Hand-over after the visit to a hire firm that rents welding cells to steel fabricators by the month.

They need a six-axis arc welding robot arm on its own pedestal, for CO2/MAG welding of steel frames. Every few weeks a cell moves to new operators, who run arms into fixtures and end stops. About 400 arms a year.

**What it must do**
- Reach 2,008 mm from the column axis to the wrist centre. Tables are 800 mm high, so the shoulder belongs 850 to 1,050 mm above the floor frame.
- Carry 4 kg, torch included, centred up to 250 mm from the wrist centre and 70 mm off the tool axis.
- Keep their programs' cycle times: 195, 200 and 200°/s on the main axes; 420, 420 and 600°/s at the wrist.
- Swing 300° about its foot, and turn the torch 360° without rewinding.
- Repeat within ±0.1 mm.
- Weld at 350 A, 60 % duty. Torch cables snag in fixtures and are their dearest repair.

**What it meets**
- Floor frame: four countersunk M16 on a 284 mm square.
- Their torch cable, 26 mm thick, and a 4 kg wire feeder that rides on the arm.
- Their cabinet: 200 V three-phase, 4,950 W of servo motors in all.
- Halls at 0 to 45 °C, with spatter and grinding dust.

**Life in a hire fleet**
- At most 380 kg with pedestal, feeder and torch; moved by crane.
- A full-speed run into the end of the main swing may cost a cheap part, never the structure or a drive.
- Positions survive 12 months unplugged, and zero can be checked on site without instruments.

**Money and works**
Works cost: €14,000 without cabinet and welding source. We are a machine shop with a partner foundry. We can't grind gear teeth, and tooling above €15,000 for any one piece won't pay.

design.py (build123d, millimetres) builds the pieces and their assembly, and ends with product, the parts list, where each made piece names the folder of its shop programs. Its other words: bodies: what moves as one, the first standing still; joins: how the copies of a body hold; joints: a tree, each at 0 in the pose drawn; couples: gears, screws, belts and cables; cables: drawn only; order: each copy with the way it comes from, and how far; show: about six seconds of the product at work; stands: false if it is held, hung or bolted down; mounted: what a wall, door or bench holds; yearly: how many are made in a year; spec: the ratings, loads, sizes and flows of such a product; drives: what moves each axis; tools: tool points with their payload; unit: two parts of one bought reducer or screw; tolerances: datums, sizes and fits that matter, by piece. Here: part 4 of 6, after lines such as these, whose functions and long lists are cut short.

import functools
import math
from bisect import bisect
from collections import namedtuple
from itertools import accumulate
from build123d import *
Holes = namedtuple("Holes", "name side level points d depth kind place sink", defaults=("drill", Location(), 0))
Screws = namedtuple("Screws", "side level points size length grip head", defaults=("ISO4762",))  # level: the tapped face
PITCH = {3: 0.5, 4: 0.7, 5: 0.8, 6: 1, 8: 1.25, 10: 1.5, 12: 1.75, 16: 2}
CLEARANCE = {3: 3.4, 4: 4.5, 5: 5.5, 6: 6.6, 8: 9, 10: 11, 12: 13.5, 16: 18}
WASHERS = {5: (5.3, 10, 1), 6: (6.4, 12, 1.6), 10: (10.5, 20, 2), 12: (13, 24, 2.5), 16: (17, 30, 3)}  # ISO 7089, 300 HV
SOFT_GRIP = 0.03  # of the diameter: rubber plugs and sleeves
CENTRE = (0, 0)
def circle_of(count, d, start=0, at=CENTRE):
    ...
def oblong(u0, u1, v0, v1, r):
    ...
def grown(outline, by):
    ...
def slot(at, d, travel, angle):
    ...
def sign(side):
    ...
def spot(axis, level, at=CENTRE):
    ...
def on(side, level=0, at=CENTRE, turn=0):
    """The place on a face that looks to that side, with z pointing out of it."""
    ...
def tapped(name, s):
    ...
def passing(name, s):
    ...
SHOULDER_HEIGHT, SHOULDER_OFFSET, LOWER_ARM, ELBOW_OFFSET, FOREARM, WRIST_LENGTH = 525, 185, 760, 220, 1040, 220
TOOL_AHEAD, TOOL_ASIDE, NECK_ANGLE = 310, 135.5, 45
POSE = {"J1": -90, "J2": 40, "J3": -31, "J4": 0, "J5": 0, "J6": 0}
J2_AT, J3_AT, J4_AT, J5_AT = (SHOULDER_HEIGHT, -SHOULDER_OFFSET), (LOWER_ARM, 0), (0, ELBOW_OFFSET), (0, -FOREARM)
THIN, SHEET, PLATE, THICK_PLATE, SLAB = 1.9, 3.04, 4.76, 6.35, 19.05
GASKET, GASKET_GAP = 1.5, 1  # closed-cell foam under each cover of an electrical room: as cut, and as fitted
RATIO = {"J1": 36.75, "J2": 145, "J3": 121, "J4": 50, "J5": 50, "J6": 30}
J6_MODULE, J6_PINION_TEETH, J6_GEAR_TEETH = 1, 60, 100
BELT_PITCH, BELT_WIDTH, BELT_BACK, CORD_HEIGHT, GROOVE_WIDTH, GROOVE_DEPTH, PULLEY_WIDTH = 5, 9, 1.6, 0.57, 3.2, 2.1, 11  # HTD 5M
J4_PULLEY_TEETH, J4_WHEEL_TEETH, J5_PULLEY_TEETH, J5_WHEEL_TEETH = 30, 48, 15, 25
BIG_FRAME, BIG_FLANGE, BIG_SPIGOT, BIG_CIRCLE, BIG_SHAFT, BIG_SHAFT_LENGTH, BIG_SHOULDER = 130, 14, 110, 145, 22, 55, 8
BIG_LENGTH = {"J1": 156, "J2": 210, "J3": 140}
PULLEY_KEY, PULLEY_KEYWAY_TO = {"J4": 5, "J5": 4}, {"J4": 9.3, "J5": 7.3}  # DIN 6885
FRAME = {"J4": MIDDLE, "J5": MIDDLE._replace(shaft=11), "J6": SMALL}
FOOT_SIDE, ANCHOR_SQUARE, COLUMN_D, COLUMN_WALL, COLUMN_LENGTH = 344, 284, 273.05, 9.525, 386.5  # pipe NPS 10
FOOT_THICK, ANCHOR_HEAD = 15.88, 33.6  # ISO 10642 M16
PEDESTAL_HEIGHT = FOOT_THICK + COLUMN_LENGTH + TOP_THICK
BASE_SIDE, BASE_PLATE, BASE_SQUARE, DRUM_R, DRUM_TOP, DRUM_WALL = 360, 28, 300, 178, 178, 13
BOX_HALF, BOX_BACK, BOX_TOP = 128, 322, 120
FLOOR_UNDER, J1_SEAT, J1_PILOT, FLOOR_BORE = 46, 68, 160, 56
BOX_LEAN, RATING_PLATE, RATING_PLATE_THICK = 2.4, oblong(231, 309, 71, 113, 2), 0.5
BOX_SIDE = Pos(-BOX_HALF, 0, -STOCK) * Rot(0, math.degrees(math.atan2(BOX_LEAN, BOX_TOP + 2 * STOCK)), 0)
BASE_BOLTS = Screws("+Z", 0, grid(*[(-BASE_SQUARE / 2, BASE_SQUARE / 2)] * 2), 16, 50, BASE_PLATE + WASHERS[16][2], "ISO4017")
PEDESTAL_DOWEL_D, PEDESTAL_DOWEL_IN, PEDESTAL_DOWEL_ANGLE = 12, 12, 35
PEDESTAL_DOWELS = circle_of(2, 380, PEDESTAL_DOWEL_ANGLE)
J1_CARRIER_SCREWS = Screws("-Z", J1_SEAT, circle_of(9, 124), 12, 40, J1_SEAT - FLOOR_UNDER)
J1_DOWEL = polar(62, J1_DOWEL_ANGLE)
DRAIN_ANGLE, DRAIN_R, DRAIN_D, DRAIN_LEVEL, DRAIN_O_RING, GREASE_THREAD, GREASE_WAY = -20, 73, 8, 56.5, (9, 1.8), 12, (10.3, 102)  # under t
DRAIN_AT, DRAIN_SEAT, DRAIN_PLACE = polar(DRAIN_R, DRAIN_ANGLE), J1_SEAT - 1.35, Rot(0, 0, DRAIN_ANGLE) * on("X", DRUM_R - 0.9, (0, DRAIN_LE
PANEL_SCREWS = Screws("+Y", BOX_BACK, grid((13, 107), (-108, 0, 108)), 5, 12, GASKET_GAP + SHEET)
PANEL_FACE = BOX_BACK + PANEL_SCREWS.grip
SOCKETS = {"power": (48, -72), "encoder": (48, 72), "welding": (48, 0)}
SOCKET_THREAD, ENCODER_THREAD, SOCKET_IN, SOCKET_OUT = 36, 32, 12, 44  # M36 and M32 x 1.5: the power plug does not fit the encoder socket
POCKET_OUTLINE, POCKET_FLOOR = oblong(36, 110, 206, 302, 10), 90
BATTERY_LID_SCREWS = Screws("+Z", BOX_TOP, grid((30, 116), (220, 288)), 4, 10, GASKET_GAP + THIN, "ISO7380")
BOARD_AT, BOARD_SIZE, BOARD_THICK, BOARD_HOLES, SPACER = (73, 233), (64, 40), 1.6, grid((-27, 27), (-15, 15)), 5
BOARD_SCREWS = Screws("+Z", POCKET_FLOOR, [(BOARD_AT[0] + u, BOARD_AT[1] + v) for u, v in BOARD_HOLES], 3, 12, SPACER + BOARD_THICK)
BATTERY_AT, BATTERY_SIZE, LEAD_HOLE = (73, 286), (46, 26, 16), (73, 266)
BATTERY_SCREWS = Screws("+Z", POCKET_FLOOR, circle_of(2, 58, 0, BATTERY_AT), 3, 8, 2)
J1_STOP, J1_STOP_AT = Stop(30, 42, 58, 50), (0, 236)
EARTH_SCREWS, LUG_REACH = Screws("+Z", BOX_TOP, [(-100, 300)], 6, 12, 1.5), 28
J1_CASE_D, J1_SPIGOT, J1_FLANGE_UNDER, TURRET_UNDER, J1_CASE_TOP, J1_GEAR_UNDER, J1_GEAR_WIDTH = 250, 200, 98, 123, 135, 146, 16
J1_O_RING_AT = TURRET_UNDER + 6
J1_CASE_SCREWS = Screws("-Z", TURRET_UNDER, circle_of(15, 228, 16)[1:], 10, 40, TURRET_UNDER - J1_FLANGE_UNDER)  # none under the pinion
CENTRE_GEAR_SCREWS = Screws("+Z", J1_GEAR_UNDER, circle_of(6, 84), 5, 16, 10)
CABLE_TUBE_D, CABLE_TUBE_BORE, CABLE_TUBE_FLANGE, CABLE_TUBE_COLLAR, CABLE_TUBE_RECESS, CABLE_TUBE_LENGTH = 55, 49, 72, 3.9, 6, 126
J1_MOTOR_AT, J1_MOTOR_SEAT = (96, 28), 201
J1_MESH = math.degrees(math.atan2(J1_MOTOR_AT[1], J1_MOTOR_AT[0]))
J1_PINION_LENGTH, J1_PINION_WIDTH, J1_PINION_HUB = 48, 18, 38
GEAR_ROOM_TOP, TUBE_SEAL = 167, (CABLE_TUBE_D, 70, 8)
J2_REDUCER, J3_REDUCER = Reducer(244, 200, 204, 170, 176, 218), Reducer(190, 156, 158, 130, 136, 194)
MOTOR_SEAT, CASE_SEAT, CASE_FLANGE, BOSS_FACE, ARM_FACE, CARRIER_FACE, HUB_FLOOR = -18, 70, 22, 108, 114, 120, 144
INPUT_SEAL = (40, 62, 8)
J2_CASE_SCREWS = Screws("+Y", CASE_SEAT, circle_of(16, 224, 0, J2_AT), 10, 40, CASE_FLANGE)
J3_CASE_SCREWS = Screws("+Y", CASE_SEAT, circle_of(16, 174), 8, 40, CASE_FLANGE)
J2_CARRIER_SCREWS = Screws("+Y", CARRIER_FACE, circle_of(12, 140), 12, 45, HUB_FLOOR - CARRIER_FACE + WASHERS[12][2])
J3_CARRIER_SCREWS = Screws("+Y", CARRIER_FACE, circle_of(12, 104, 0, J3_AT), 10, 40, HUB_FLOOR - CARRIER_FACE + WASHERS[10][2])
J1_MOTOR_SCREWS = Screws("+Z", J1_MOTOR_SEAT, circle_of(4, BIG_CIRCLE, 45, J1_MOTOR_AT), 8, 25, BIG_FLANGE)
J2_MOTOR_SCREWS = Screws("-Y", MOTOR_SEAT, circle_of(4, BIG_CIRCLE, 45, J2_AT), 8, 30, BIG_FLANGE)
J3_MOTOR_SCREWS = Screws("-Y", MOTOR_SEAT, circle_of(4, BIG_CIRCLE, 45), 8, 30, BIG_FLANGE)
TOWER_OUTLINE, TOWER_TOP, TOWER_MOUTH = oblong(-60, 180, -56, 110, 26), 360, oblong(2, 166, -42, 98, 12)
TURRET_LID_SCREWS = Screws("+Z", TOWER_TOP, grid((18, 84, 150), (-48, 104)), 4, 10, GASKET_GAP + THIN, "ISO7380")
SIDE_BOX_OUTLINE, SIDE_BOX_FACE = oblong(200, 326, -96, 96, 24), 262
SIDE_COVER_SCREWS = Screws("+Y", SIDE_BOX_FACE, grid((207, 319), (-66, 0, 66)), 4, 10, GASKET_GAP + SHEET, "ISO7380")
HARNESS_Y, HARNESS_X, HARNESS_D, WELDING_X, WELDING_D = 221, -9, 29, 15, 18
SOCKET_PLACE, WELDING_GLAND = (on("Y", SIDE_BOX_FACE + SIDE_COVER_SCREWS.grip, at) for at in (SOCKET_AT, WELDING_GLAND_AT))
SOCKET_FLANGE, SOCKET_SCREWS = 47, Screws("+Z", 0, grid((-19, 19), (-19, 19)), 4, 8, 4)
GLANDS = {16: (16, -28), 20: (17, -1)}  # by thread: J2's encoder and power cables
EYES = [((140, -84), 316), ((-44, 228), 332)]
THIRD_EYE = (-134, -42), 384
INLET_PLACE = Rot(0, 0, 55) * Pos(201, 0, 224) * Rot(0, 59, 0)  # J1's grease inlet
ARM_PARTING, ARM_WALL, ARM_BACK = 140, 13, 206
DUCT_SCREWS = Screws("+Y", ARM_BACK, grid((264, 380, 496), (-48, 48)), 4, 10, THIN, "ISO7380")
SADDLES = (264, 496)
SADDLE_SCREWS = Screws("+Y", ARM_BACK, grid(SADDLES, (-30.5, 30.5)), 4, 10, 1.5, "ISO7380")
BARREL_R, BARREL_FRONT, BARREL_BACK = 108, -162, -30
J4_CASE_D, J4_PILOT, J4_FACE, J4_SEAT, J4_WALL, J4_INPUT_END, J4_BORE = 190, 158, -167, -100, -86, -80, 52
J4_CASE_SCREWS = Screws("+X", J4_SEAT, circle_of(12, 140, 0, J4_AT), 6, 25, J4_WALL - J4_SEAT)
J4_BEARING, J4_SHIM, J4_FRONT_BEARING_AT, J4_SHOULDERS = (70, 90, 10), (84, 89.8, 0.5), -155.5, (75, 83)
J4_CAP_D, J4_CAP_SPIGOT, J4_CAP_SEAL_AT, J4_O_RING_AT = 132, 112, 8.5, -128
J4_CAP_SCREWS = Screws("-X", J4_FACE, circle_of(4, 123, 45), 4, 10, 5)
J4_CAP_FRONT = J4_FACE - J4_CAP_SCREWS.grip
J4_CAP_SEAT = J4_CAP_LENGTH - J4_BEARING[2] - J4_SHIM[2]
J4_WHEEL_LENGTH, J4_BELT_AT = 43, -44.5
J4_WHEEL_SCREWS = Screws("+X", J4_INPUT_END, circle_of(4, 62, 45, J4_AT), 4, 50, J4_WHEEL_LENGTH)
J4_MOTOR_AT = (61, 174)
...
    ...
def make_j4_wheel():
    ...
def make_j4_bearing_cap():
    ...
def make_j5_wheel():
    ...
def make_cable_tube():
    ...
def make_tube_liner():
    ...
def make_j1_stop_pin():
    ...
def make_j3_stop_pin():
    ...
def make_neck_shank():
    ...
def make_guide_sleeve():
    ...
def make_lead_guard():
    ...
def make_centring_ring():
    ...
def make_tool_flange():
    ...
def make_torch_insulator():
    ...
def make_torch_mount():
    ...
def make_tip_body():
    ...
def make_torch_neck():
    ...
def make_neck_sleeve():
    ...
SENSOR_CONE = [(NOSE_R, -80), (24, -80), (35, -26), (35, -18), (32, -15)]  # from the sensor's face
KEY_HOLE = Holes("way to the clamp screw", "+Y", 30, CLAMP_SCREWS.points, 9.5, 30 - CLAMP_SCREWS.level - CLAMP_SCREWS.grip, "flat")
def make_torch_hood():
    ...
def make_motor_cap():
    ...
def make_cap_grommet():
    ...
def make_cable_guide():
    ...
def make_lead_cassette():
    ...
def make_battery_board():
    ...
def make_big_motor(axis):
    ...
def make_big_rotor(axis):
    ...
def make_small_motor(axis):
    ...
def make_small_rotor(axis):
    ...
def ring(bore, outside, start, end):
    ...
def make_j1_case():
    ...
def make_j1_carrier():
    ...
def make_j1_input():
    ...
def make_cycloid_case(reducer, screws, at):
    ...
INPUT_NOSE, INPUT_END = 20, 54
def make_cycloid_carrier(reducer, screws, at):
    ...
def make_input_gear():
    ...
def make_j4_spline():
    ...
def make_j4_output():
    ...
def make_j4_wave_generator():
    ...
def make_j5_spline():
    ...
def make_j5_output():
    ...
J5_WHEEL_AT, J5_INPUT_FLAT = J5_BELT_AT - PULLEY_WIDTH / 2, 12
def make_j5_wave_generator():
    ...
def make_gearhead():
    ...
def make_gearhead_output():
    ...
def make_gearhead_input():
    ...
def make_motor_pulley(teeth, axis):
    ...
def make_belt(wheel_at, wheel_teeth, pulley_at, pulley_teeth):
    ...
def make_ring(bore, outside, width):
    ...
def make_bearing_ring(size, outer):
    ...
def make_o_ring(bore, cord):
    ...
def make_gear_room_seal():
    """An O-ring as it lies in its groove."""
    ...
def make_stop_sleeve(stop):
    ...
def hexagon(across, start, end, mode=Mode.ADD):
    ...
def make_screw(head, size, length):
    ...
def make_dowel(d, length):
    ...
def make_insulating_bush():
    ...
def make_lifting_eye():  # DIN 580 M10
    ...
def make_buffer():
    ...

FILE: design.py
# ---- Bought: electrics
def socket_shell(size):
    r = size / 2
    turned([(0, -SOCKET_IN), (r, -SOCKET_IN), (r, 0), (r + 5, 0), (r + 5, 4), (r + 1, 4), (r + 1, 9), (r + 4, 9), (r + 4, 26, 2), (r, 26), (r - 1, SOCKET_OUT), (0, SOCKET_OUT)])


def make_socket(size):
    with BuildPart() as part:
        socket_shell(size)
    return part.part


def make_flanged_socket():
    with BuildPart() as part:
        socket_shell(SOCKET_THREAD)
        slab("Z", oblong(*[-SOCKET_FLANGE / 2, SOCKET_FLANGE / 2] * 2, 4.5), 0, SOCKET_SCREWS.grip)
        drilled(passing("screws", SOCKET_SCREWS))
    return part.part


def make_welding_socket():
    with BuildPart() as part:
        turned([(0, -SOCKET_IN), (SOCKET_THREAD / 2, -SOCKET_IN), (SOCKET_THREAD / 2, 0), (24, 0), (24, 8, 2), (20, 8), (20, 24), (14, SOCKET_OUT), (0, SOCKET_OUT)])
    return part.part


def back_shell(place, d):
    with Locations(place):
        Sphere(d / 2)
    turned([(0, 0), (d / 2 - 0.5, 0), (d / 2 - 1, SHELL_LENGTH), (0, SHELL_LENGTH)], place)


def make_angled_socket():
    with BuildPart() as part:
        turned([(0, -SOCKET_IN), (SOCKET_THREAD / 2, -SOCKET_IN), (SOCKET_THREAD / 2, 0), (23, 0), (23, 3), (19, 3), (19, 4), (22, 4), (22, 18, 1), (0, 18)])
        back_shell(HARNESS_SHELL, 35)
    return part.part


def make_welding_terminal():
    r = WELDING_THREAD / 2
    with BuildPart() as part:
        turned([(0, -WELDING_IN), (r - 1, -WELDING_IN), (r - 1, -SOCKET_IN), (r, -SOCKET_IN), (r, 0), (17, 0), (17, 6, 2), (14, 6), (14, 18), (0, 18)])
        back_shell(WELDING_SHELL, 25)
    return part.part


def make_rating_plate():
    with BuildPart() as part:
        slab("Z", RATING_PLATE, 0, RATING_PLATE_THICK)
    return part.part


def make_earth_lug():
    with BuildPart() as part:
        slab("Z", [(0, 0, 6), (0, 12, 4)], 0, EARTH_SCREWS.grip)
        rod("Y", 8, 12, LUG_REACH, (4.5, 0))
        rod("Z", 6.4, 0, EARTH_SCREWS.grip, mode=Mode.SUBTRACT)
    return part.part


def make_lead_clip():
    loop = (CLIP_BORE / 2 + 0.8, -CLIP_REACH)
    with BuildPart() as part:
        slab("Z", oblong(-CLIP_REACH, 4.5, -4, 4, 1), 0, CLIP_SCREWS.grip)
        rod("Y", CLIP_BORE + 2, -4, 4, loop)
        rod("Y", CLIP_BORE, -4, 4, loop, Mode.SUBTRACT)
        rod("Z", CLEARANCE[3], 0, CLIP_SCREWS.grip, mode=Mode.SUBTRACT)
    return part.part


def make_locknut(size, across, height):
    with BuildPart() as part:
        hexagon(across, 0, height)
        rod("Z", size, 0, height, mode=Mode.SUBTRACT)
    return part.part


@functools.cache
def make_gland(size):
    r, (across, cap, top, bore) = size / 2, {16: (19, 10.6, 25, 12), 20: (24, 12, 27, 13), 25: (29, 15, 30, WELDING_D)}[size]
    with BuildPart() as part:
        turned([(0, -8), (r, -8), (r, 5.5), (cap, 5.5), (cap, top - 6), (r, top), (0, top)])
        hexagon(across, 0, 3.5)
        rod("Z", bore, -8, top, mode=Mode.SUBTRACT)
    return part.part


def make_saddle():
    high, t = HARNESS_Y - ARM_BACK, SADDLE_SCREWS.grip
    cables = [(WELDING_X, high, WELDING_D / 2), (HARNESS_X, high, HARNESS_D / 2)]
    left, right = HARNESS_X - HARNESS_D / 2, WELDING_X + WELDING_D / 2
    with BuildPart() as part:
        slab("X", [(left - t, 0, 0), (right + t, 0, 0), *grown(cables, t)], -7, 7)
        slab("Z", oblong(-7, 7, -35.5, 35.5, 3), 0, t)
        slab("X", [(left, 0, 0), (right, 0, 0), *cables], -8, 8, Mode.SUBTRACT)
        drilled(Holes("screws", "+Z", t, [(0, v) for _, v in SADDLE_SCREWS.points[:2]], CLEARANCE[4], 2))
    return part.part


def make_battery():
    length, width, height = BATTERY_SIZE
    with BuildPart() as part:
        slab("Z", oblong(-length / 2, length / 2, -width / 2, width / 2, 4), 0, height)
        slab("Z", slot(CENTRE, 10, 58, 0), 0, BATTERY_SCREWS.grip)
        drilled(passing("screws", about(BATTERY_SCREWS, BATTERY_AT, "+Z", 0)))
    return part.part


# ---- Bought: wire feeder, shock sensor and torch consumables
FEEDER_GEAR_AT, FEEDER_MOTOR_Y, FEEDER_MOTOR_TILT = (184, 52), -146, 24
FEEDER_GEAR_SCREWS = Screws("-Y", -122, circle_of(3, 42, 90, FEEDER_GEAR_AT), 5, 60, 50)
FEEDER_MOTOR = on("Y", FEEDER_MOTOR_Y, FEEDER_GEAR_AT, FEEDER_MOTOR_TILT) * Pos(10, 0, 0) * Rot(90, 0, 0)


def make_feeder_body():
    with BuildPart() as part:
        slab("Z", grown(INSULATOR_OUTLINE, -2), FEEDER_FOOT, FEEDER_FOOT + 16)
        slab("Y", oblong(FEEDER_FOOT + 8, 226, 52, 126, 8), -92, -18)
        slab("Y", oblong(188, 254, FEEDER_OUTLET + 14, 176, 10), -66, 18)
        slab("Y", oblong(132, 206, -4, 60, 8), -116, -84)  # gas valve and terminal box
        slab("Y", oblong(138, 176, -10, 16, 3), -121, -106)  # the valve's coil
        rod("X", 10, -12, 0, (-96, 157))  # gas nipple
        turned(wall(barrel(38, FEEDER_INLET - 44, FEEDER_INLET - 22, 2), barrel(20, FEEDER_INLET - 44, FEEDER_INLET - 22, 0)[1:3]), on("X", 0, J4_AT))  # coupling of the conduit
        rod("Y", 56, -122, -60, FEEDER_GEAR_AT)
        rod("X", 32, FEEDER_OUTLET, FEEDER_INLET, J4_AT)
        rod("X", WIRE_WAY, FEEDER_OUTLET, FEEDER_INLET, J4_AT, Mode.SUBTRACT)
        turned([(0, 250), (6, 250), (6, 258), (12, 258), (12, 280, 3), (0, 280)], on("Z", 0, (140, -50)))  # roll pressure knob
        drilled(tapped("foot", FEEDER_SCREWS), tapped("gearcase", FEEDER_GEAR_SCREWS))
    return part.part


def make_feeder_gearbox():
    with BuildPart() as part:
        tapered("Y", [(*FEEDER_GEAR_AT, 34), (FEEDER_GEAR_AT[0] + 24, FEEDER_GEAR_AT[1] + 12, 22)], [(-172, -4), (-168, 0), (-122, 0)])
        turned([(0, 20), (21, 20), (21, 40), (27, 42), (27, 78), (0, 78)], FEEDER_MOTOR)
        drilled(passing("screws", FEEDER_GEAR_SCREWS))
    return part.part


def make_feeder_motor():
    with BuildPart() as part:
        turned([(0, 78), (27, 78), (27, 72), (31, 72), (31, 104), (33, 104), (33, 140, 14), (11, 140), (10, 143), (4, 143), (4, 146, 1), (0, 146)], FEEDER_MOTOR)
    return part.part


def make_shock_sensor():
    nose, boot, grip = (z - SENSOR_FACE for z in (SENSOR_NOSE, BOOT_TOP, TORCH_CABLE_END))
    with BuildPart() as part:
        turned([(0, nose), (NOSE_R, nose, 2), *SENSOR_CONE, (32, -11), (35, -11), (35, 0), (MOUNT_BORE / 2 - 0.03, 0), (MOUNT_BORE / 2 - 0.03, 6), (BOOT_D / 2, 7), (BOOT_D / 2, boot - 8),
                (17, boot), (KINK_SLEEVE_D / 2 + 0.2, boot), (TORCH_CABLE_D / 2, grip), (0, grip)])
        turned([(0, 0), (SHANK_D / 2 + 0.5, 0), (SHANK_D / 2, 0.5), (SHANK_D / 2, SHANK_BODY), (SHANK_NOSE / 2 + 0.7, SHANK_BODY), (SHANK_NOSE / 2, SHANK_BODY + 2),
                (SHANK_NOSE / 2, SHANK_LENGTH + 0.5), (0, SHANK_LENGTH + 0.5)], Pos(0, 0, nose), Mode.SUBTRACT)
        rod("Z", WIRE_WAY, nose, boot, mode=Mode.SUBTRACT)
        for start, end, width in ((-14.3, 0, SMALL_DOWEL + 0.01), (0, 30, CLAMP_SLIT)):  # keyway and slit
            slab("Z", oblong(start, end, -width / 2, width / 2, 0), nose, nose + SHANK_BODY, Mode.SUBTRACT)
        slab("Z", oblong(-SHANK_D / 2, 30, 0, 30, 0), nose + SHANK_BODY - 1, nose + SHANK_BODY, Mode.SUBTRACT)  # frees the jaw
        drilled(Holes("mount", "+Z", 0, SENSOR_SCREWS.points, 5, 10, "flat"), KEY_HOLE, passing("clamp", CLAMP_SCREWS)._replace(depth=7, kind="flat"), tapped("clamp", CLAMP_SCREWS))
    return part.part


def make_nozzle_insulator():
    with BuildPart() as part:
        turned(wall([(22, -4), (22, 2), (20, 3), (20, NOZZLE_START), (NOZZLE_THREAD, NOZZLE_START), *barrel(NOZZLE_THREAD, 0, DIFFUSER_SEAT)[2:]],
                    [(17.2, -4), (17.2, TIP_COLLAR), (TIP_THREAD + 1, TIP_COLLAR), (TIP_THREAD + 1, TIP_COLLAR + 4), (TIP_THREAD, TIP_COLLAR + 4), (TIP_THREAD, TIP_THREAD_END + 1),
                     (11.2, TIP_THREAD_END + 1), (11.2, DIFFUSER_SEAT)]))
    return part.part


def make_gas_diffuser():
    with BuildPart() as part:
        ring(11.2, NOZZLE_BORE - 0.4, 0, DIFFUSER_COLLAR)
        ring(11.2, DIFFUSER_D, 0, DIFFUSER_LENGTH)
        rod("Z", 12.6, 2, DIFFUSER_LENGTH - 2, mode=Mode.SUBTRACT)
        drilled(*[Holes("gas port", "+X", 8, [(0, DIFFUSER_PORTS_AT - DIFFUSER_SEAT)], GAS_PORT, 3, place=Rot(0, 0, 360 * (k + 0.5) / DIFFUSER_PORTS)) for k in range(DIFFUSER_PORTS)])
    return part.part

def make_nozzle():
    end, rib = TIP_BODY_LENGTH + CONTACT_TIP, DIFFUSER_SEAT + DIFFUSER_COLLAR + 0.2
    with BuildPart() as part:
        turned(wall([(20, NOZZLE_START), (21, NOZZLE_START + 1), (21, end - 22), (16, end)],
                    [(NOZZLE_THREAD, NOZZLE_START), (NOZZLE_THREAD, DIFFUSER_SEAT + 1.5), (NOZZLE_BORE, DIFFUSER_SEAT + 1.5), (NOZZLE_BORE, rib), (DIFFUSER_D + 0.4, rib), (DIFFUSER_D + 0.4, rib + 1.5),
                     (NOZZLE_BORE, rib + 2.5), (NOZZLE_BORE, end - 22), (13, end)]))
    return part.part


def make_contact_tip():
    with BuildPart() as part:
        turned([(0.7, -8), (3, -8), (3, 0), (4.2, 0), (4.2, CONTACT_TIP - 12), (2.5, CONTACT_TIP + 2), (0.7, CONTACT_TIP + 2)])
    return part.part


BASE = Pos(0, 0, PEDESTAL_HEIGHT)  # its front is -y
TURRET = BASE * Rot(0, 0, POSE["J1"] + 90)
ARM = TURRET * Pos(-SHOULDER_OFFSET, 0, SHOULDER_HEIGHT) * Rot(0, POSE["J2"], 0)
ELBOW = ARM * Pos(0, 0, LOWER_ARM) * Rot(0, POSE["J3"], 0)
FORE = ELBOW * Pos(0, 0, ELBOW_OFFSET) * Rot(POSE["J4"], 0, 0)
WRIST = FORE * Pos(-FOREARM, 0, 0) * Rot(0, POSE["J5"], 0)
HAND = WRIST * Rot(0, 0, POSE["J6"])
TIP = HAND * Pos(0, 0, NECK_CORNER) * Rot(0, 180 - NECK_ANGLE, 0) * Pos(0, 0, NECK_TAIL)
MOTOR = {"J1": TURRET * on("-Z", J1_MOTOR_SEAT, J1_MOTOR_AT, 180), "J2": TURRET * on("Y", MOTOR_SEAT, J2_AT, 180), "J3": ELBOW * on("Y", MOTOR_SEAT, CENTRE, 90),
         "J4": ELBOW * on("-X", J4_MOTOR_SEAT, J4_MOTOR_AT, -J4_BELT_ANGLE), "J5": FORE * on("Y", J5_MOTOR_SEAT, J5_MOTOR_AT, 90), "J6": WRIST * on("-Z", J6_MOTOR_SEAT, J6_MOTOR_AT, -J6_MOTOR_TURN)}
J1_ROTOR, J1_GEAR = TURRET * on("-Z", J1_MOTOR_SEAT, J1_MOTOR_AT, -J1_MESH), TURRET * Rot(0, 0, J1_MESH)
J2_FIXED, J2_MOVING, J3_FIXED, J3_MOVING = TURRET * on("Y", 0, J2_AT), ARM * on("Y"), ARM * on("Y", 0, J3_AT), ELBOW * on("Y")
J4_FIXED, J5_FIXED = ELBOW * on("X", 0, J4_AT), FORE * on("Y", 0, J5_AT)
J4_PULLEY, J5_PULLEY = ELBOW * on("X", J4_BELT_AT - PULLEY_WIDTH / 2, J4_MOTOR_AT, J4_BELT_ANGLE), FORE * on("Y", J5_WHEEL_AT, J5_MOTOR_AT, 90)
J6_PINION, CAP_GROMMET = WRIST * on("Z", 0, J6_MOTOR_AT, 180 / J6_PINION_TEETH), WRIST * on("Z", GEARCASE_TOP, J6_MOTOR_AT, J6_MOTOR_TURN)
TURRET_SOCKET, ELBOW_SOCKET, ELBOW_TERMINAL = TURRET * SOCKET_PLACE, ELBOW * JUNCTION_SOCKET, ELBOW * WELDING_ENTRY
J1_STOP_PLACE, J3_STOP_PLACE, SHANK = BASE * on("Z", BOX_TOP, J1_STOP_AT), ELBOW * on("Y", J3_STOP_FACE, J3_STOP_AT), HAND * Pos(0, 0, SENSOR_NOSE)


def up(z):
    return Pos(0, 0, z)


def screwed(link, s):
    return [link * on(s.side, s.level + sign(s.side) * s.grip, at) * make_screw(s.head, s.size, s.length) for at in s.points]


if __name__ == "__main__":
    socket, socket_nut, input_gear, small_dowel = make_socket(SOCKET_THREAD), make_locknut(SOCKET_THREAD, 41, 5), make_input_gear(), make_dowel(SMALL_DOWEL, 2 * SMALL_DOWEL_IN)
    assembly = Compound(children=[
        up(0) * make_pedestal_foot(),  # Pedestal foot-1
        up(FOOT_THICK) * make_pedestal_column(),  # Pedestal column-1
        up(FOOT_THICK + COLUMN_LENGTH) * make_pedestal_top(),  # Pedestal top-1
        *[BASE * on("Z", -PEDESTAL_DOWEL_IN, at) * make_dowel(PEDESTAL_DOWEL_D, 2 * PEDESTAL_DOWEL_IN) for at in PEDESTAL_DOWELS],  # Pedestal dowel
        BASE * make_base(),  # Base-1
        *[BASE * on("Z", BASE_PLATE, at) * make_ring(*WASHERS[16]) for at in BASE_BOLTS.points],  # Base washer
        *screwed(BASE, BASE_BOLTS),  # Base bolt
        BASE * BOX_SIDE * on("X", -RATING_PLATE_THICK) * make_rating_plate(),  # Rating plate-1
        BASE * on("Y", BOX_BACK) * make_connector_gasket(),  # Connector gasket-1
        BASE * on("Y", BOX_BACK + GASKET_GAP) * make_connector_plate(),  # Connector plate-1
        *screwed(BASE, PANEL_SCREWS),  # Connector plate screw
        BASE * on("Y", PANEL_FACE, SOCKETS["power"]) * socket,  # Base connector-1
        BASE * on("Y", PANEL_FACE, SOCKETS["encoder"]) * make_socket(ENCODER_THREAD),  # Encoder connector-1
        BASE * on("-Y", BOX_BACK + GASKET_GAP, SOCKETS["encoder"]) * make_locknut(ENCODER_THREAD, 36, 5),  # Encoder connector nut-1
        BASE * on("Y", PANEL_FACE, SOCKETS["welding"]) * make_welding_socket(),  # Welding connector-1
        *[BASE * on("-Y", BOX_BACK + GASKET_GAP, SOCKETS[name]) * socket_nut for name in ("power", "welding")],  # Base connector nut
        BASE * on("Z", POCKET_FLOOR + SPACER, BOARD_AT) * make_battery_board(),  # Battery board-1
        *[BASE * on("Z", POCKET_FLOOR, at) * make_ring(3.2, 6, SPACER) for at in BOARD_SCREWS.points],  # Board spacer
        *screwed(BASE, BOARD_SCREWS),  # Board screw
        BASE * on("Z", POCKET_FLOOR, BATTERY_AT) * make_battery(),  # Encoder battery-1
        *screwed(BASE, BATTERY_SCREWS),  # Battery screw
        BASE * up(BOX_TOP) * make_battery_gasket(),  # Battery gasket-1
        BASE * up(BOX_TOP + GASKET_GAP) * make_battery_lid(),  # Battery lid-1
        *screwed(BASE, BATTERY_LID_SCREWS),  # Battery lid screw
        BASE * on("Z", BOX_TOP, EARTH_SCREWS.points[0]) * make_earth_lug(),  # Earth lug-1
        *screwed(BASE, EARTH_SCREWS),  # Earth screw
        J1_STOP_PLACE * make_j1_stop_pin(),  # J1 stop pin-1
        J1_STOP_PLACE * make_stop_sleeve(J1_STOP),  # J1 stop sleeve-1
        BASE * up(J1_SEAT - CABLE_TUBE_RECESS) * make_cable_tube(),  # Cable tube-1
        BASE * up(J1_SEAT - (CABLE_TUBE_RECESS - CABLE_TUBE_COLLAR) / 2) * make_o_ring(*O_RINGS["Cable tube"]),  # Cable tube O-ring-1
        BASE * up(FLOOR_UNDER) * make_tube_liner(),  # Tube liner-1
        BASE * on("Z", J1_SEAT - 0.68, DRAIN_AT) * make_o_ring(*O_RINGS["Drain"]),  # Drain O-ring-1
        BASE * make_j1_carrier(),  # J1 reducer carrier-1
        *screwed(BASE, J1_CARRIER_SCREWS),  # J1 carrier screw
        BASE * on("Z", J1_SEAT - 20, J1_DOWEL) * make_dowel(8, 30),  # Base dowel-1
        TURRET * make_j1_case(),  # J1 reducer case-1
        TURRET * up(J1_O_RING_AT) * make_o_ring(*O_RINGS["J1 case"]),  # J1 case O-ring-1
        *screwed(TURRET, J1_CASE_SCREWS),  # J1 case screw
        J1_GEAR * make_j1_input(),  # J1 reducer input-1
        J1_GEAR * up(J1_GEAR_UNDER) * make_centre_gear(),  # Centre gear-1
        *screwed(J1_GEAR, CENTRE_GEAR_SCREWS),  # Centre gear screw
        TURRET * make_turret(),  # Turret-1
        TURRET * up(GEAR_ROOM_TOP + 2) * make_ring(*TUBE_SEAL),  # Cable tube seal-1
        MOTOR["J1"] * make_big_motor("J1"),  # J1 motor-1
        J1_ROTOR * make_big_rotor("J1"),  # J1 rotor-1
        *[MOTOR[axis] * up(3) * make_o_ring(*O_RINGS["Motor"]) for axis in BIG_LENGTH],  # Motor O-ring
        J1_ROTOR * up(BIG_SHOULDER) * make_j1_pinion(),  # J1 pinion-1
        J1_ROTOR * up(BIG_SHOULDER + J1_PINION_LENGTH) * make_ring(6.6, 32, 3),  # J1 pinion washer-1
        J1_ROTOR * up(BIG_SHOULDER + J1_PINION_LENGTH + 3) * make_screw("ISO4762", 6, 20),  # J1 pinion screw, thread lock-1
        *screwed(TURRET, J1_MOTOR_SCREWS),  # J1 motor screw
        TURRET * up(TOWER_TOP) * make_turret_gasket(),  # Turret gasket-1
        TURRET * up(TOWER_TOP + GASKET_GAP) * make_turret_lid(),  # Turret lid-1
        *screwed(TURRET, TURRET_LID_SCREWS),  # Turret lid screw
        TURRET * on("Y", SIDE_BOX_FACE) * make_side_gasket(),  # Side gasket-1
        TURRET * on("Y", SIDE_BOX_FACE + GASKET_GAP) * make_side_cover(),  # Side cover-1
        *screwed(TURRET, SIDE_COVER_SCREWS),  # Side cover screw
        TURRET_SOCKET * make_flanged_socket(),  # Harness connector-1
        *screwed(TURRET_SOCKET, SOCKET_SCREWS),  # Harness connector screw
        TURRET * on("-Z", TOWER_TOP + GASKET_GAP, GLANDS[16]) * make_gland(16),  # Turret gland-1
        TURRET * on("-Z", TOWER_TOP + GASKET_GAP, GLANDS[20]) * make_gland(20),  # Power gland-1
        TURRET * on("Z", TOWER_TOP + GASKET_GAP + THIN, GLANDS[16]) * make_locknut(16, 20, 4),  # Gland nut-1
        TURRET * on("Z", TOWER_TOP + GASKET_GAP + THIN, GLANDS[20]) * make_locknut(20, 24, 4),  # Power gland nut-1
        TURRET * WELDING_GLAND * make_gland(WELDING_THREAD),  # Welding gland-1
        TURRET * WELDING_GLAND * on("-Z", -SHEET) * make_locknut(WELDING_THREAD, 30, 4),  # Welding gland nut-1
        *[TURRET * on("Z", level, at, -30) * make_lifting_eye() for at, level in [*EYES, THIRD_EYE]],  # Lifting eye
        *[TURRET * buffer_place(way) * make_buffer() for way in (-1, 1)],  # J2 buffer
        J2_FIXED * make_cycloid_case(J2_REDUCER, J2_CASE_SCREWS, J2_AT),  # J2 reducer case-1
        J2_MOVING * make_cycloid_carrier(J2_REDUCER, J2_CARRIER_SCREWS, CENTRE),  # J2 reducer carrier-1
        J2_FIXED * up(CASE_SEAT - 7) * make_o_ring(*O_RINGS["J2 case"]),  # J2 case O-ring-1
        *screwed(TURRET, J2_CASE_SCREWS),  # J2 case screw
        *[place * up(MOTOR_SEAT + 12) * make_ring(*INPUT_SEAL) for place in (J2_FIXED, J3_MOVING)],  # Input seal
        MOTOR["J2"] * make_big_motor("J2"),  # J2 motor-1
        MOTOR["J2"] * make_big_rotor("J2"),  # J2 rotor-1
        MOTOR["J2"] * up(-MOTOR_SEAT) * input_gear,  # J2 reducer input-1
        MOTOR["J3"] * up(-MOTOR_SEAT) * input_gear,  # J3 reducer input-1
        *[MOTOR[axis] * up(INPUT_END - MOTOR_SEAT) * make_ring(6.2, 10, 1) for axis in ("J2", "J3")],  # Input sealing washer
        *[MOTOR[axis] * up(INPUT_END - MOTOR_SEAT + 1) * make_screw("ISO4762", 6, 30) for axis in ("J2", "J3")],  # Input screw, thread lock
        *screwed(TURRET, J2_MOTOR_SCREWS),  # J2 motor screw
        ARM * make_lower_arm(),  # Lower arm-1
        *[ARM * on("Y", CARRIER_FACE - 10, at) * make_dowel(8, 30) for at in ARM_DOWELS],  # Arm dowel
        *[ARM * on("Y", HUB_FLOOR, at) * make_ring(*WASHERS[12]) for at in J2_CARRIER_SCREWS.points],  # J2 carrier washer
        *[ARM * on("Y", HUB_FLOOR, at) * make_ring(*WASHERS[10]) for at in J3_CARRIER_SCREWS.points],  # J3 carrier washer
        *screwed(ARM, J2_CARRIER_SCREWS),  # J2 carrier screw
        *screwed(ARM, J3_CARRIER_SCREWS),  # J3 carrier screw
        *[ARM * on("Y", ARM_BACK, (z, 0)) * make_saddle() for z in SADDLES],  # Harness saddle
        *screwed(ARM, SADDLE_SCREWS),  # Saddle screw
        ARM * on("Y", ARM_BACK) * make_harness_cover(),  # Harness cover-1
        *screwed(ARM, DUCT_SCREWS),  # Harness cover screw
        J3_FIXED * make_cycloid_carrier(J3_REDUCER, J3_CARRIER_SCREWS, J3_AT),  # J3 reducer carrier-1
        J3_MOVING * make_cycloid_case(J3_REDUCER, J3_CASE_SCREWS, CENTRE),  # J3 reducer case-1
        J3_MOVING * up(CASE_SEAT - 7) * make_o_ring(*O_RINGS["J3 case"]),  # J3 case O-ring-1
        *screwed(ELBOW, J3_CASE_SCREWS),  # J3 case screw
        ELBOW * make_elbow_housing(),  # Elbow housing-1
        J3_STOP_PLACE * make_j3_stop_pin(),  # J3 stop pin-1
        J3_STOP_PLACE * make_stop_sleeve(J3_STOP),  # J3 stop sleeve-1
        *[place * make_screw("ISO4026", GREASE_THREAD, 12) for place in (TURRET * INLET_PLACE, BASE * DRAIN_PLACE)],  # J1 grease plug
        *[TURRET * on("-Y", J2_GREASE.level, at) * make_screw("ISO4026", 6, 8) for at in J2_GREASE.points],  # J2 grease plug
        *[ELBOW * on(port.side, port.level, port.points[0]) * make_screw("ISO4026", 6, 8) for port in (J3_GREASE, J3_VENT)],  # J3 grease plug
        MOTOR["J3"] * make_big_motor("J3"),  # J3 motor-1
        MOTOR["J3"] * make_big_rotor("J3"),  # J3 rotor-1
        *screwed(ELBOW, J3_MOTOR_SCREWS),  # J3 motor screw
        ELBOW * on("X", GROMMET_AT) * make_cable_grommet(),  # Cable grommet-1
        ELBOW * make_junction_box(),  # Junction box-1
        ELBOW * on("Y", JUNCTION_RIM) * make_junction_gasket(),  # Junction gasket-1
        ELBOW * on("Y", JUNCTION_RIM + GASKET_GAP) * make_junction_plate(),  # Junction plate-1
        *screwed(ELBOW, JUNCTION_PLATE_SCREWS),  # Junction plate screw
        ELBOW_SOCKET * make_angled_socket(),  # Angled connector-1
        ELBOW_SOCKET * on("-Z", -SHEET, CENTRE, 30) * socket_nut,  # Harness connector nut-1
        ELBOW_TERMINAL * make_welding_terminal(),  # Welding terminal-1
        ELBOW_TERMINAL * on("-Z", -SHEET) * make_locknut(WELDING_THREAD, 30, 5),  # Welding terminal nut-1
        *screwed(ELBOW, JUNCTION_SCREWS),  # Junction box screw
        J4_FIXED * make_j4_spline(),  # J4 circular spline-1
        J4_FIXED * make_j4_wave_generator(),  # J4 wave generator-1
        FORE * on("X") * make_j4_output(),  # J4 flexspline-1
        J4_FIXED * up(J4_O_RING_AT) * make_o_ring(*O_RINGS["J4 case"]),  # J4 case O-ring-1
        *[J4_FIXED * up(level) * make_bearing_ring(J4_BEARING, True) for level in (J4_SEAT, J4_FRONT_BEARING_AT - J4_BEARING[2])],  # J4 bearing outer ring
        *[J4_FIXED * up(level) * make_bearing_ring(J4_BEARING, False) for level in (J4_SEAT, J4_FRONT_BEARING_AT - J4_BEARING[2])],  # J4 bearing inner ring
        FORE * on("X", J4_CAP_FRONT + J4_CAP_SEAT) * make_ring(*J4_SHIM),  # J4 bearing shim-1
        FORE * on("X", J4_CAP_FRONT) * make_j4_bearing_cap(),  # J4 bearing cap-1
        FORE * on("X", J4_CAP_FRONT + J4_CAP_SEAL_AT) * make_o_ring(*O_RINGS["J4 cap"]),  # J4 cap O-ring-1
        *screwed(FORE, J4_CAP_SCREWS),  # J4 cap screw
        *screwed(ELBOW, J4_CASE_SCREWS),  # J4 case screw
        J4_FIXED * up(J4_INPUT_END) * make_j4_wheel(),  # J4 wheel-1
        *screwed(ELBOW, J4_WHEEL_SCREWS),  # J4 wheel screw
        ELBOW * on("X", J4_BELT_AT) * make_belt(J4_AT, J4_WHEEL_TEETH, J4_MOTOR_AT, J4_PULLEY_TEETH),  # J4 belt-1
        ELBOW * on("X", BARREL_BACK) * make_rear_plate(),  # Rear plate-1
        *screwed(ELBOW, REAR_SCREWS),  # Rear plate screw
        ELBOW * on("X", REAR_FACE) * make_belt_hatch(),  # Belt hatch-1
        *screwed(ELBOW, HATCH_SCREWS),  # Belt hatch screw
        ELBOW * on("X", REAR_FACE) * make_motor_slide(),  # Motor slide-1
        *screwed(ELBOW, SLIDE_SCREWS),  # Motor slide screw
        MOTOR["J4"] * make_small_motor("J4"),  # J4 motor-1
        MOTOR["J4"] * make_small_rotor("J4"),  # J4 rotor-1
        *screwed(ELBOW, J4_MOTOR_SCREWS),  # J4 motor screw
        J4_PULLEY * make_motor_pulley(J4_PULLEY_TEETH, "J4"),  # J4 pulley-1
        *[place * on("X", PULLEY_KEYWAY_TO[axis] - 0.3 + 5, (0, SET_SCREW_AT)) * make_screw("ISO4026", 3, 5) for place, axis in ((J4_PULLEY, "J4"), (J5_PULLEY, "J5"))],  # Pulley set screw, thread lock
        ELBOW * on("-X", SLEEVE_SCREWS.level + SLEEVE_COLLAR, J4_AT) * make_guide_sleeve(),  # Guide sleeve-1
        *[ELBOW * on("X", SLEEVE_SCREWS.level, at) * make_ring(*LIMITER) for at in SLEEVE_SCREWS.points],  # Sleeve limiter
        *screwed(ELBOW, SLEEVE_SCREWS),  # Sleeve screw, thread lock
        ELBOW * make_feeder_bracket(),  # Feeder bracket-1
        *screwed(ELBOW, BRACKET_SCREWS),  # Bracket screw, thread lock
        *screwed(ELBOW, LIP_SCREWS),  # Bracket lip screw
        ELBOW * up(SHELF + THICK_PLATE) * make_feeder_insulator(),  # Feeder insulator-1
        ELBOW * make_feeder_body(),  # Wire feeder-1
        ELBOW * make_feeder_gearbox(),  # Wire feeder gearcase-1
        ELBOW * make_feeder_motor(),  # Wire feeder can-1
        *screwed(ELBOW, FEEDER_GEAR_SCREWS),  # Gearcase screw
        *[ELBOW * on("-Z", SHELF, at) * make_insulating_bush() for at in FEEDER_SCREWS.points],  # Insulating bush
        *[ELBOW * on("-Z", SHELF - BUSH_COLLAR, at) * make_ring(*FEEDER_WASHER) for at in FEEDER_SCREWS.points],  # Feeder washer
        *screwed(ELBOW, FEEDER_SCREWS),  # Feeder screw
        FORE * make_forearm_tube(),  # Forearm tube-1
        *screwed(FORE, J4_OUTPUT_SCREWS),  # J4 output screw
        *[FORE * on("X", level - SMALL_DOWEL_IN, at) * small_dowel for level, at in ((J4_FACE, J4_DOWEL), (TUBE_END, TUBE_DOWEL))],  # Forearm dowel
        FORE * on("X", TUBE_END - RING_LENGTH / 2) * make_centring_ring(),  # Centring ring-1
        FORE * make_wrist_carrier(),  # Wrist carrier-1
        *screwed(FORE, TUBE_SCREWS),  # Forearm screw
        FORE * on("Y", MEMBER_WEB - GROMMET_THICK - 2) * make_carrier_grommet(),  # Carrier grommet-1
        J5_FIXED * make_j5_spline(),  # J5 circular spline-1
        J5_FIXED * make_j5_wave_generator(),  # J5 wave generator-1
        WRIST * on("Y") * make_j5_output(),  # J5 flexspline-1
        *screwed(FORE, J5_CASE_SCREWS),  # J5 case screw
        J5_FIXED * up(J5_WHEEL_AT) * make_j5_wheel(),  # J5 wheel-1
        *[J5_FIXED * Rot(0, 0, a) * on("X", J5_INPUT_FLAT + 4, (0, J5_WHEEL_AT + WHEEL_SCREW_AT)) * make_screw("ISO4026", 3, 4) for a in (0, 90)],  # Wheel set screw, thread lock
        FORE * on("Y", J5_MOTOR_SEAT) * make_motor_plate(),  # Motor plate-1
        *screwed(FORE, J5_PLATE_SCREWS),  # Motor plate screw
        MOTOR["J5"] * make_small_motor("J5"),  # J5 motor-1
        MOTOR["J5"] * make_small_rotor("J5"),  # J5 rotor-1
        *screwed(FORE, J5_MOTOR_SCREWS),  # J5 motor screw
        J5_PULLEY * make_motor_pulley(J5_PULLEY_TEETH, "J5"),  # J5 pulley-1
        FORE * on("Y", J5_BELT_AT) * make_belt(J5_AT, J5_WHEEL_TEETH, J5_MOTOR_AT, J5_PULLEY_TEETH),  # J5 belt-1
        *[FORE * on("Y", CLIP_SCREWS.level, at) * make_lead_clip() for at in CLIP_SCREWS.points],  # Lead clip
        *screwed(FORE, CLIP_SCREWS),  # Lead clip screw
        FORE * CASSETTE * make_lead_cassette(),  # Lead cassette-1
        *[FORE * on("Y", MEMBER_RIM, at) * make_ring(*LIMITER) for at in CASSETTE_SCREWS.points],  # Cassette limiter
        *screwed(FORE, CASSETTE_SCREWS),  # Cassette screw
        FORE * on("-Y", MEMBER_IN, BELT_PORT) * make_screw("ISO4026", 6, 6),  # Belt port plug-1
        FORE * on("Y", MEMBER_RIM) * make_belt_gasket(),  # Belt gasket-1
        FORE * Pos(0, GASKET_GAP, 0) * make_belt_cover(),  # Belt cover-1
        *screwed(FORE, BELT_COVER_SCREWS),  # Belt cover screw
        WRIST * make_wrist_body(),  # Wrist body-1

        WRIST * on("Y", J5_FACE - SMALL_DOWEL_IN - GUARD_COLLAR / 2, J5_DOWEL) * small_dowel,  # Wrist dowel-1
        *[WRIST * place * make_screw("ISO4026", 6, 8) for place in J6_GREASE],  # J6 grease plug
        WRIST * on("Y", J5_FACE - GUARD_COLLAR) * make_lead_guard(),  # Lead guard-1
        *screwed(WRIST, J5_OUTPUT_SCREWS),  # J5 output screw
        WRIST * on("X", CHEEK_GROMMET_AT) * make_cheek_grommet(),  # Cheek grommet-1
        WRIST * on("Y", CHEEK_IN - GASKET) * make_wrist_gasket(),  # Wrist gasket-1
        WRIST * on("Y", CHEEK_IN - GASKET_GAP - THIN) * make_wrist_cover(),  # Wrist cover-1
        *screwed(WRIST, WRIST_COVER_SCREWS),  # Wrist cover screw
        WRIST * on("Z", 0, J6_MOTOR_AT) * make_gearhead(),  # J6 gearhead-1
        J6_PINION * make_gearhead_output(),  # J6 flexspline-1
        MOTOR["J6"] * make_gearhead_input(),  # J6 wave generator-1
        WRIST * on("Z", GEARHEAD_SEAT - FACE_GROOVE[1] / 2, J6_MOTOR_AT) * make_o_ring(*O_RINGS["Gearhead"]),  # Gearhead O-ring-1
        *screwed(WRIST, GEARHEAD_SCREWS),  # Gearhead screw
        WRIST * on("X", J6_MOTOR_AT[0] + GEARHEAD_D / 2 + 8, MESH_SCREW_AT) * make_screw("ISO4026", 4, 8),  # Mesh screw, thread lock-1
        MOTOR["J6"] * make_small_motor("J6"),  # J6 motor-1
        MOTOR["J6"] * make_small_rotor("J6"),  # J6 rotor-1
        *screwed(WRIST, J6_MOTOR_SCREWS),  # J6 motor screw
        WRIST * on("Z", GEARCASE_TOP, J6_MOTOR_AT, 180) * make_motor_cap(),  # Motor cap-1
        CAP_GROMMET * make_cap_grommet(),  # Cap grommet-1
        *[WRIST * on("Z", GEARCASE_TOP, at) * make_ring(*LIMITER) for at in J6_CAP_SCREWS.points],  # Cap limiter
        *screwed(WRIST, J6_CAP_SCREWS),  # J6 cap screw
        J6_PINION * up(J6_GEAR_UNDER) * make_j6_pinion(),  # J6 pinion-1
        J6_PINION * on("-Z", J6_GEAR_UNDER) * make_ring(4.3, 20, 2),  # J6 pinion washer-1
        J6_PINION * on("-Z", J6_GEAR_UNDER - 2) * make_screw("ISO4762", 4, 12),  # J6 pinion screw, thread lock-1
        HAND * make_hollow_shaft(),  # Hollow shaft-1
        HAND * on("Z", SHAFT_END - SMALL_DOWEL_IN, SHAFT_DOWEL) * small_dowel,  # Shaft dowel-1
        WRIST * up(SHIM_SEAT - SHIM[2]) * make_ring(*SHIM),  # Bearing shim-1
        WRIST * up(UPPER_BEARING_AT) * make_bearing_ring(UPPER_BEARING, True),  # Upper bearing outer ring-1
        HAND * up(UPPER_BEARING_AT) * make_bearing_ring(UPPER_BEARING, False),  # Upper bearing inner ring-1
        WRIST * up(LOWER_BEARING_AT) * make_bearing_ring(LOWER_BEARING, True),  # Lower bearing outer ring-1
        HAND * up(LOWER_BEARING_AT) * make_bearing_ring(LOWER_BEARING, False),  # Lower bearing inner ring-1
        WRIST * make_gear_cover(),  # Gear cover-1
        WRIST * up(GEARCASE_UNDER - FACE_GROOVE[1] / 2) * make_gear_room_seal(),  # Gear cover O-ring-1
        WRIST * up(GEAR_COVER_UNDER) * make_ring(*FLANGE_SEAL),  # Flange seal-1
        *[WRIST * on("Z", GEARCASE_UNDER - 6, at) * make_dowel(4, 12) for at in GEAR_COVER_DOWELS],  # Gear cover dowel
        *screwed(WRIST, GEAR_COVER_SCREWS),  # Gear cover screw
        WRIST * up(GEARCASE_TOP) * make_cable_guide(),  # Cable guide-1
        *[WRIST * on("Z", GEARCASE_TOP, at) * make_ring(*LIMITER) for at in GUIDE_SCREWS.points],  # Guide limiter
        *screwed(WRIST, GUIDE_SCREWS),  # Cable guide screw
        HAND * up(-WRIST_LENGTH) * make_tool_flange(),  # Tool flange-1
        *screwed(HAND, FLANGE_SCREWS),  # Tool flange screw
        HAND * on("Z", -WRIST_LENGTH - 12, FLANGE_PIN) * make_dowel(6, 20),  # Flange pin-1
        HAND * up(SENSOR_FACE + MOUNT_THICK) * make_torch_insulator(),  # Torch insulator-1
        HAND * up(SENSOR_FACE) * make_torch_mount(),  # Torch mount-1
        *[HAND * on("Z", SENSOR_FACE + MOUNT_SEAT, at) * make_ring(*MOUNT_LIMITER) for at in MOUNT_SCREWS.points],  # Torch mount limiter
        *[HAND * on("Z", SENSOR_FACE, at) * make_ring(*SENSOR_LIMITER) for at in SENSOR_SCREWS.points],  # Sensor limiter
        *[HAND * on("-Z", SENSOR_FACE + MOUNT_SEAT, at) * make_ring(*WASHERS[6]) for at in MOUNT_SCREWS.points],  # Torch mount washer
        *screwed(HAND, MOUNT_SCREWS),  # Torch mount screw
        *[HAND * on("Z", SENSOR_FACE, at) * make_dowel(SCREW_CAP[0] * (1 + SOFT_GRIP), SCREW_CAP[1]) for at in MOUNT_SCREWS.points],  # Screw cap
        HAND * up(SENSOR_FACE) * make_shock_sensor(),  # Shock sensor-1
        *[HAND * on("Z", SENSOR_FACE + SENSOR_SEAT, at) * make_ring(*WASHERS[5]) for at in SENSOR_SCREWS.points],  # Sensor washer
        *screwed(HAND, SENSOR_SCREWS),  # Sensor screw
        HAND * up(SENSOR_FACE) * make_torch_hood(),  # Torch hood-1
        HAND * up(NECK_START) * make_torch_neck(),  # Torch neck-1
        HAND * up(NECK_START) * make_neck_sleeve(),  # Neck sleeve-1
        SHANK * make_neck_shank(),  # Neck shank-1
        SHANK * on("-X", SHANK_KEY_IN - SHANK_D / 2, (0, SHANK_KEY_AT)) * make_dowel(SMALL_DOWEL, 8),  # Neck key pin-1
        SHANK * up(SHANK_SEAL_AT) * make_o_ring(*O_RINGS["Neck"]),  # Neck O-ring-1
        *screwed(HAND * up(SENSOR_FACE), CLAMP_SCREWS),  # Neck clamp screw
        TIP * make_tip_body(),  # Tip body-1
        TIP * up(TIP_BODY_LENGTH) * make_contact_tip(),  # Contact tip-1
        TIP * make_nozzle_insulator(),  # Nozzle insulator-1
        TIP * up(DIFFUSER_SEAT) * make_gas_diffuser(),  # Gas diffuser-1
        TIP * make_nozzle(),  # Gas nozzle-1
    ])

# ---- The product
IVORY, BLUE, BLACK = "#e9e7d3 paint", "#14236b paint", "black paint"
A356, BAR, STEEL, SHEET_STEEL, GEAR_STEEL = "aluminium A356", "aluminium 6061-T6", "mild steel S235", "steel DC01", "alloy steel 42CrMo4"  # gears are cut from hardened and tempered bar, so no quench warps their teeth
MADE = {
    "Pedestal foot": (STEEL, BLUE), "Pedestal column": (STEEL, BLUE), "Pedestal top": (STEEL, BLUE),
    "Base": ("cast iron", IVORY), "Turret": ("ductile iron", IVORY), "Lower arm": (A356, IVORY), "Elbow housing": (A356, IVORY), "Forearm tube": (A356, IVORY),
    "Wrist carrier": (A356, IVORY), "Belt cover": (A356, IVORY), "Wrist body": (A356, IVORY), "Gear cover": (BAR, IVORY),
    "Connector plate": (SHEET_STEEL, IVORY), "Battery lid": (SHEET_STEEL, IVORY), "Turret lid": (SHEET_STEEL, IVORY), "Side cover": (SHEET_STEEL, IVORY),
    "Harness cover": (SHEET_STEEL, IVORY), "Wrist cover": (SHEET_STEEL, IVORY), "Feeder bracket": (STEEL, IVORY), "Rear plate": (STEEL, IVORY), "Motor plate": (STEEL, "zinc steel"),
    "J1 stop pin": (STEEL, "zinc steel"), "J3 stop pin": (STEEL, "zinc steel"), "Cable tube": ("steel C45", "blackened steel"), "Battery board": ("FR4", "green plastic"),
    "Centre gear": (GEAR_STEEL, "steel"), "J1 pinion": (GEAR_STEEL, "steel"), "J6 pinion": (GEAR_STEEL, "steel"), "Hollow shaft": (GEAR_STEEL, "steel"),
    "J4 wheel": (BAR, "aluminium"), "J5 wheel": (BAR, "aluminium"), "Centring ring": (BAR, "aluminium"), "Guide sleeve": ("acetal (POM)", "white plastic"),
    "Junction box": (A356, IVORY), "Motor cap": ("PC-ABS V0", "#e9e7d3 plastic"), "Cable guide": ("PA12", "black plastic"),
    "Feeder insulator": ("phenolic laminate", "black plastic"), "Torch insulator": ("phenolic laminate", "black plastic"),
    "Tool flange": (BAR, "black anodise"), "Torch mount": ("phenolic laminate", "black plastic"), "Torch hood": ("rubber CR", "black rubber"),
    "Cable grommet": ("rubber NBR", "black rubber"), "Torch neck": ("copper", "nickel"), "Tip body": ("brass C360", "brass"),
    "Motor slide": (STEEL, "zinc steel"), "Lead guard": ("acetal (POM)", "white plastic"), "Tube liner": ("acetal (POM)", "white plastic"),
    "Belt hatch": (SHEET_STEEL, IVORY), "Neck shank": ("brass C360", "brass"),
    "Junction plate": (SHEET_STEEL, IVORY), "J4 bearing cap": (BAR, "aluminium"), "Lead cassette": ("PA12", "black plastic"),
    **{f"{name} grommet": ("rubber NBR", "black rubber") for name in ("Carrier", "Cheek", "Cap")},
    **{f"{name} gasket": ("foam", "black rubber") for name in ("Connector", "Battery", "Turret", "Side", "Junction", "Belt", "Wrist")}}
SCREWS = {
    "Base bolt": BASE_BOLTS, "Connector plate screw": PANEL_SCREWS, "Board screw": BOARD_SCREWS, "Battery screw": BATTERY_SCREWS, "Battery lid screw": BATTERY_LID_SCREWS,
    "J1 carrier screw": J1_CARRIER_SCREWS, "J1 case screw": J1_CASE_SCREWS, "Centre gear screw": CENTRE_GEAR_SCREWS, "J1 motor screw": J1_MOTOR_SCREWS, "Turret lid screw": TURRET_LID_SCREWS,
    "Side cover screw": SIDE_COVER_SCREWS, "J2 case screw": J2_CASE_SCREWS, "J2 motor screw": J2_MOTOR_SCREWS, "J2 carrier screw": J2_CARRIER_SCREWS, "J3 carrier screw": J3_CARRIER_SCREWS,
    "Saddle screw": SADDLE_SCREWS, "Harness cover screw": DUCT_SCREWS, "J3 case screw": J3_CASE_SCREWS, "J3 motor screw": J3_MOTOR_SCREWS, "Junction box screw": JUNCTION_SCREWS,
    "J4 case screw": J4_CASE_SCREWS, "J4 wheel screw": J4_WHEEL_SCREWS, "Rear plate screw": REAR_SCREWS, "J4 motor screw": J4_MOTOR_SCREWS, "Motor slide screw": SLIDE_SCREWS, "Sleeve screw, thread lock": SLEEVE_SCREWS,
    "Bracket screw, thread lock": BRACKET_SCREWS, "Feeder screw": FEEDER_SCREWS, "Gearcase screw": FEEDER_GEAR_SCREWS, "J4 output screw": J4_OUTPUT_SCREWS, "Forearm screw": TUBE_SCREWS, "J5 case screw": J5_CASE_SCREWS,
    "Motor plate screw": J5_PLATE_SCREWS, "J5 motor screw": J5_MOTOR_SCREWS, "Belt cover screw": BELT_COVER_SCREWS, "J5 output screw": J5_OUTPUT_SCREWS, "Wrist cover screw": WRIST_COVER_SCREWS,
    "Gearhead screw": GEARHEAD_SCREWS, "J6 motor screw": J6_MOTOR_SCREWS, "J6 cap screw": J6_CAP_SCREWS, "Gear cover screw": GEAR_COVER_SCREWS, "Cable guide screw": GUIDE_SCREWS,
    "Tool flange screw": FLANGE_SCREWS, "Torch mount screw": MOUNT_SCREWS, "Sensor screw": SENSOR_SCREWS, "Earth screw": EARTH_SCREWS, "Lead clip screw": CLIP_SCREWS,
    "Harness connector screw": SOCKET_SCREWS, "Belt hatch screw": HATCH_SCREWS, "Bracket lip screw": LIP_SCREWS, "Neck clamp screw": CLAMP_SCREWS,
    "Junction plate screw": JUNCTION_PLATE_SCREWS, "J4 cap screw": J4_CAP_SCREWS, "Cassette screw": CASSETTE_SCREWS}
SERVO = {axis: f"AC servo motor 200 V {watts} W, {torque} N m rated, {rpm} rpm at most, with shaft seal, 24 V brake {brake} N m and 17-bit absolute encoder ({axis})"
         for axis, watts, torque, rpm, brake in (("J1", 1500, 7.2, 5000, 9), ("J2", 1800, 8.6, 5000, 20), ("J3", 750, 3.6, 5000, 9),
                                                 ("J4", 600, 1.91, 6000, 1.91), ("J5", 200, 0.64, 6000, 0.64), ("J6", 100, 0.32, 6000, 0.48))}
GEARING = {"J1": f"hollow cycloidal reducer size 100, ratio {RATIO['J1']}, 980 N m, with angular contact main bearings and their seal",
           "J2": f"cycloidal reducer size 110, ratio {RATIO['J2']}, 1078 N m, with angular contact main bearings and their seal",
           "J3": f"cycloidal reducer size 40, ratio {RATIO['J3']}, 412 N m, with angular contact main bearings and their seal",
           "J4": f"hollow strain wave reducer size 45, ratio {RATIO['J4']}, open input, with sealed crossed roller bearing",
           "J5": f"hollow strain wave reducer size 20, ratio {RATIO['J5']}, 33 N m, sealed, with crossed roller bearing",
           "J6": f"strain wave reducer size 14, ratio {RATIO['J6']}, with output shaft and sealed bearing"}
FEEDER, CONNECTOR = "four-roll wire feeder 24 V 80 W with gas valve, 22 m/min", "keyed circular connector M{}x1.5, socket with plug, clip-in inserts and cable clamps"


def thread(male, d, start, end, pitch=None):
    return {"male": male, "d": d, "pitch": pitch or PITCH[d], "from": list(start), "to": list(end)}


def stud(d, length, pitch=None):
    return [thread(True, d, (0, 0, 0), (0, 0, -length), pitch)]


def nut(d, start, end, pitch=None):
    return [thread(False, d, (0, 0, start), (0, 0, end), pitch)]


def threads(screws, depth=None):
    end = screws.level - sign(screws.side) * (depth or tapped("", screws).depth)
    return [thread(False, screws.size, spot(screws.side, screws.level, at), spot(screws.side, end, at)) for at in screws.points]


def bought(name, finish, grams=None, threads=None, material=None):
    words = {"bought": name, "finish": finish, "grams": grams, "threads": threads, "material": material}
    return {word: value for word, value in words.items() if value}


SHAFT_THREAD = nut(6, BIG_SHAFT_LENGTH, BIG_SHAFT_LENGTH - 20)
HUB_THREAD = {axis: [thread(False, 3, (FRAME[axis].shaft + 1, 0, SET_SCREW_AT), (seat, 0, SET_SCREW_AT))] for axis, seat in PULLEY_KEYWAY_TO.items()}
BOUGHT = {
    **{f"{axis} motor": bought(SERVO[axis], BLACK, grams) for axis, grams in zip(SERVO, (6200, 8900, 4700, 1800, 1200, 570))},
    **{f"{axis} rotor": bought(SERVO[axis], "steel", grams, SHAFT_THREAD * (axis in BIG_LENGTH)) for axis, grams in zip(SERVO, (2000, 2900, 1500, 400, 200, 100))},
    "J1 reducer case": bought(GEARING["J1"], "blackened steel", 9000),
    "J1 reducer carrier": bought(GEARING["J1"], "steel", 9800, threads(J1_CARRIER_SCREWS)),
    "J1 reducer input": bought(GEARING["J1"], "steel", 700, threads(CENTRE_GEAR_SCREWS, 6)),
    "J2 reducer case": bought(GEARING["J2"], "blackened steel", 6400),
    "J2 reducer carrier": bought(GEARING["J2"], "steel", 11000, threads(about(J2_CARRIER_SCREWS, CENTRE, "+Z", CARRIER_FACE))),
    "J2 reducer input": bought(GEARING["J2"], "steel", 300),
    "J3 reducer case": bought(GEARING["J3"], "blackened steel", 3400),
    "J3 reducer carrier": bought(GEARING["J3"], "steel", 5900, threads(about(J3_CARRIER_SCREWS, J3_AT, "+Z", CARRIER_FACE))),
    "J3 reducer input": bought(GEARING["J3"], "steel", 300),
    "J4 circular spline": bought(GEARING["J4"], "steel", 2700, threads(about(J4_CASE_SCREWS, J4_AT, "+Z", J4_SEAT))),
    "J4 flexspline": bought(GEARING["J4"], "steel", 1800, threads(about(J4_OUTPUT_SCREWS, CENTRE, "-Z", J4_FACE)) + threads(about(J4_CAP_SCREWS, CENTRE, "-Z", J4_FACE), 6.2)),
    "J4 wave generator": bought(GEARING["J4"], "steel", 1700, threads(about(J4_WHEEL_SCREWS, J4_AT, "+Z", J4_INPUT_END))),
    "J5 circular spline": bought(GEARING["J5"], "steel", 440),
    "J5 flexspline": bought(GEARING["J5"], "steel", 420, threads(about(J5_OUTPUT_SCREWS, CENTRE, "-Z", J5_FACE))),
    "J5 wave generator": bought(GEARING["J5"], "steel", 280),
    "J6 gearhead": bought(GEARING["J6"], "aluminium", 200, threads(about(J6_MOTOR_SCREWS, J6_MOTOR_AT, "+Z", J6_MOTOR_SEAT))),
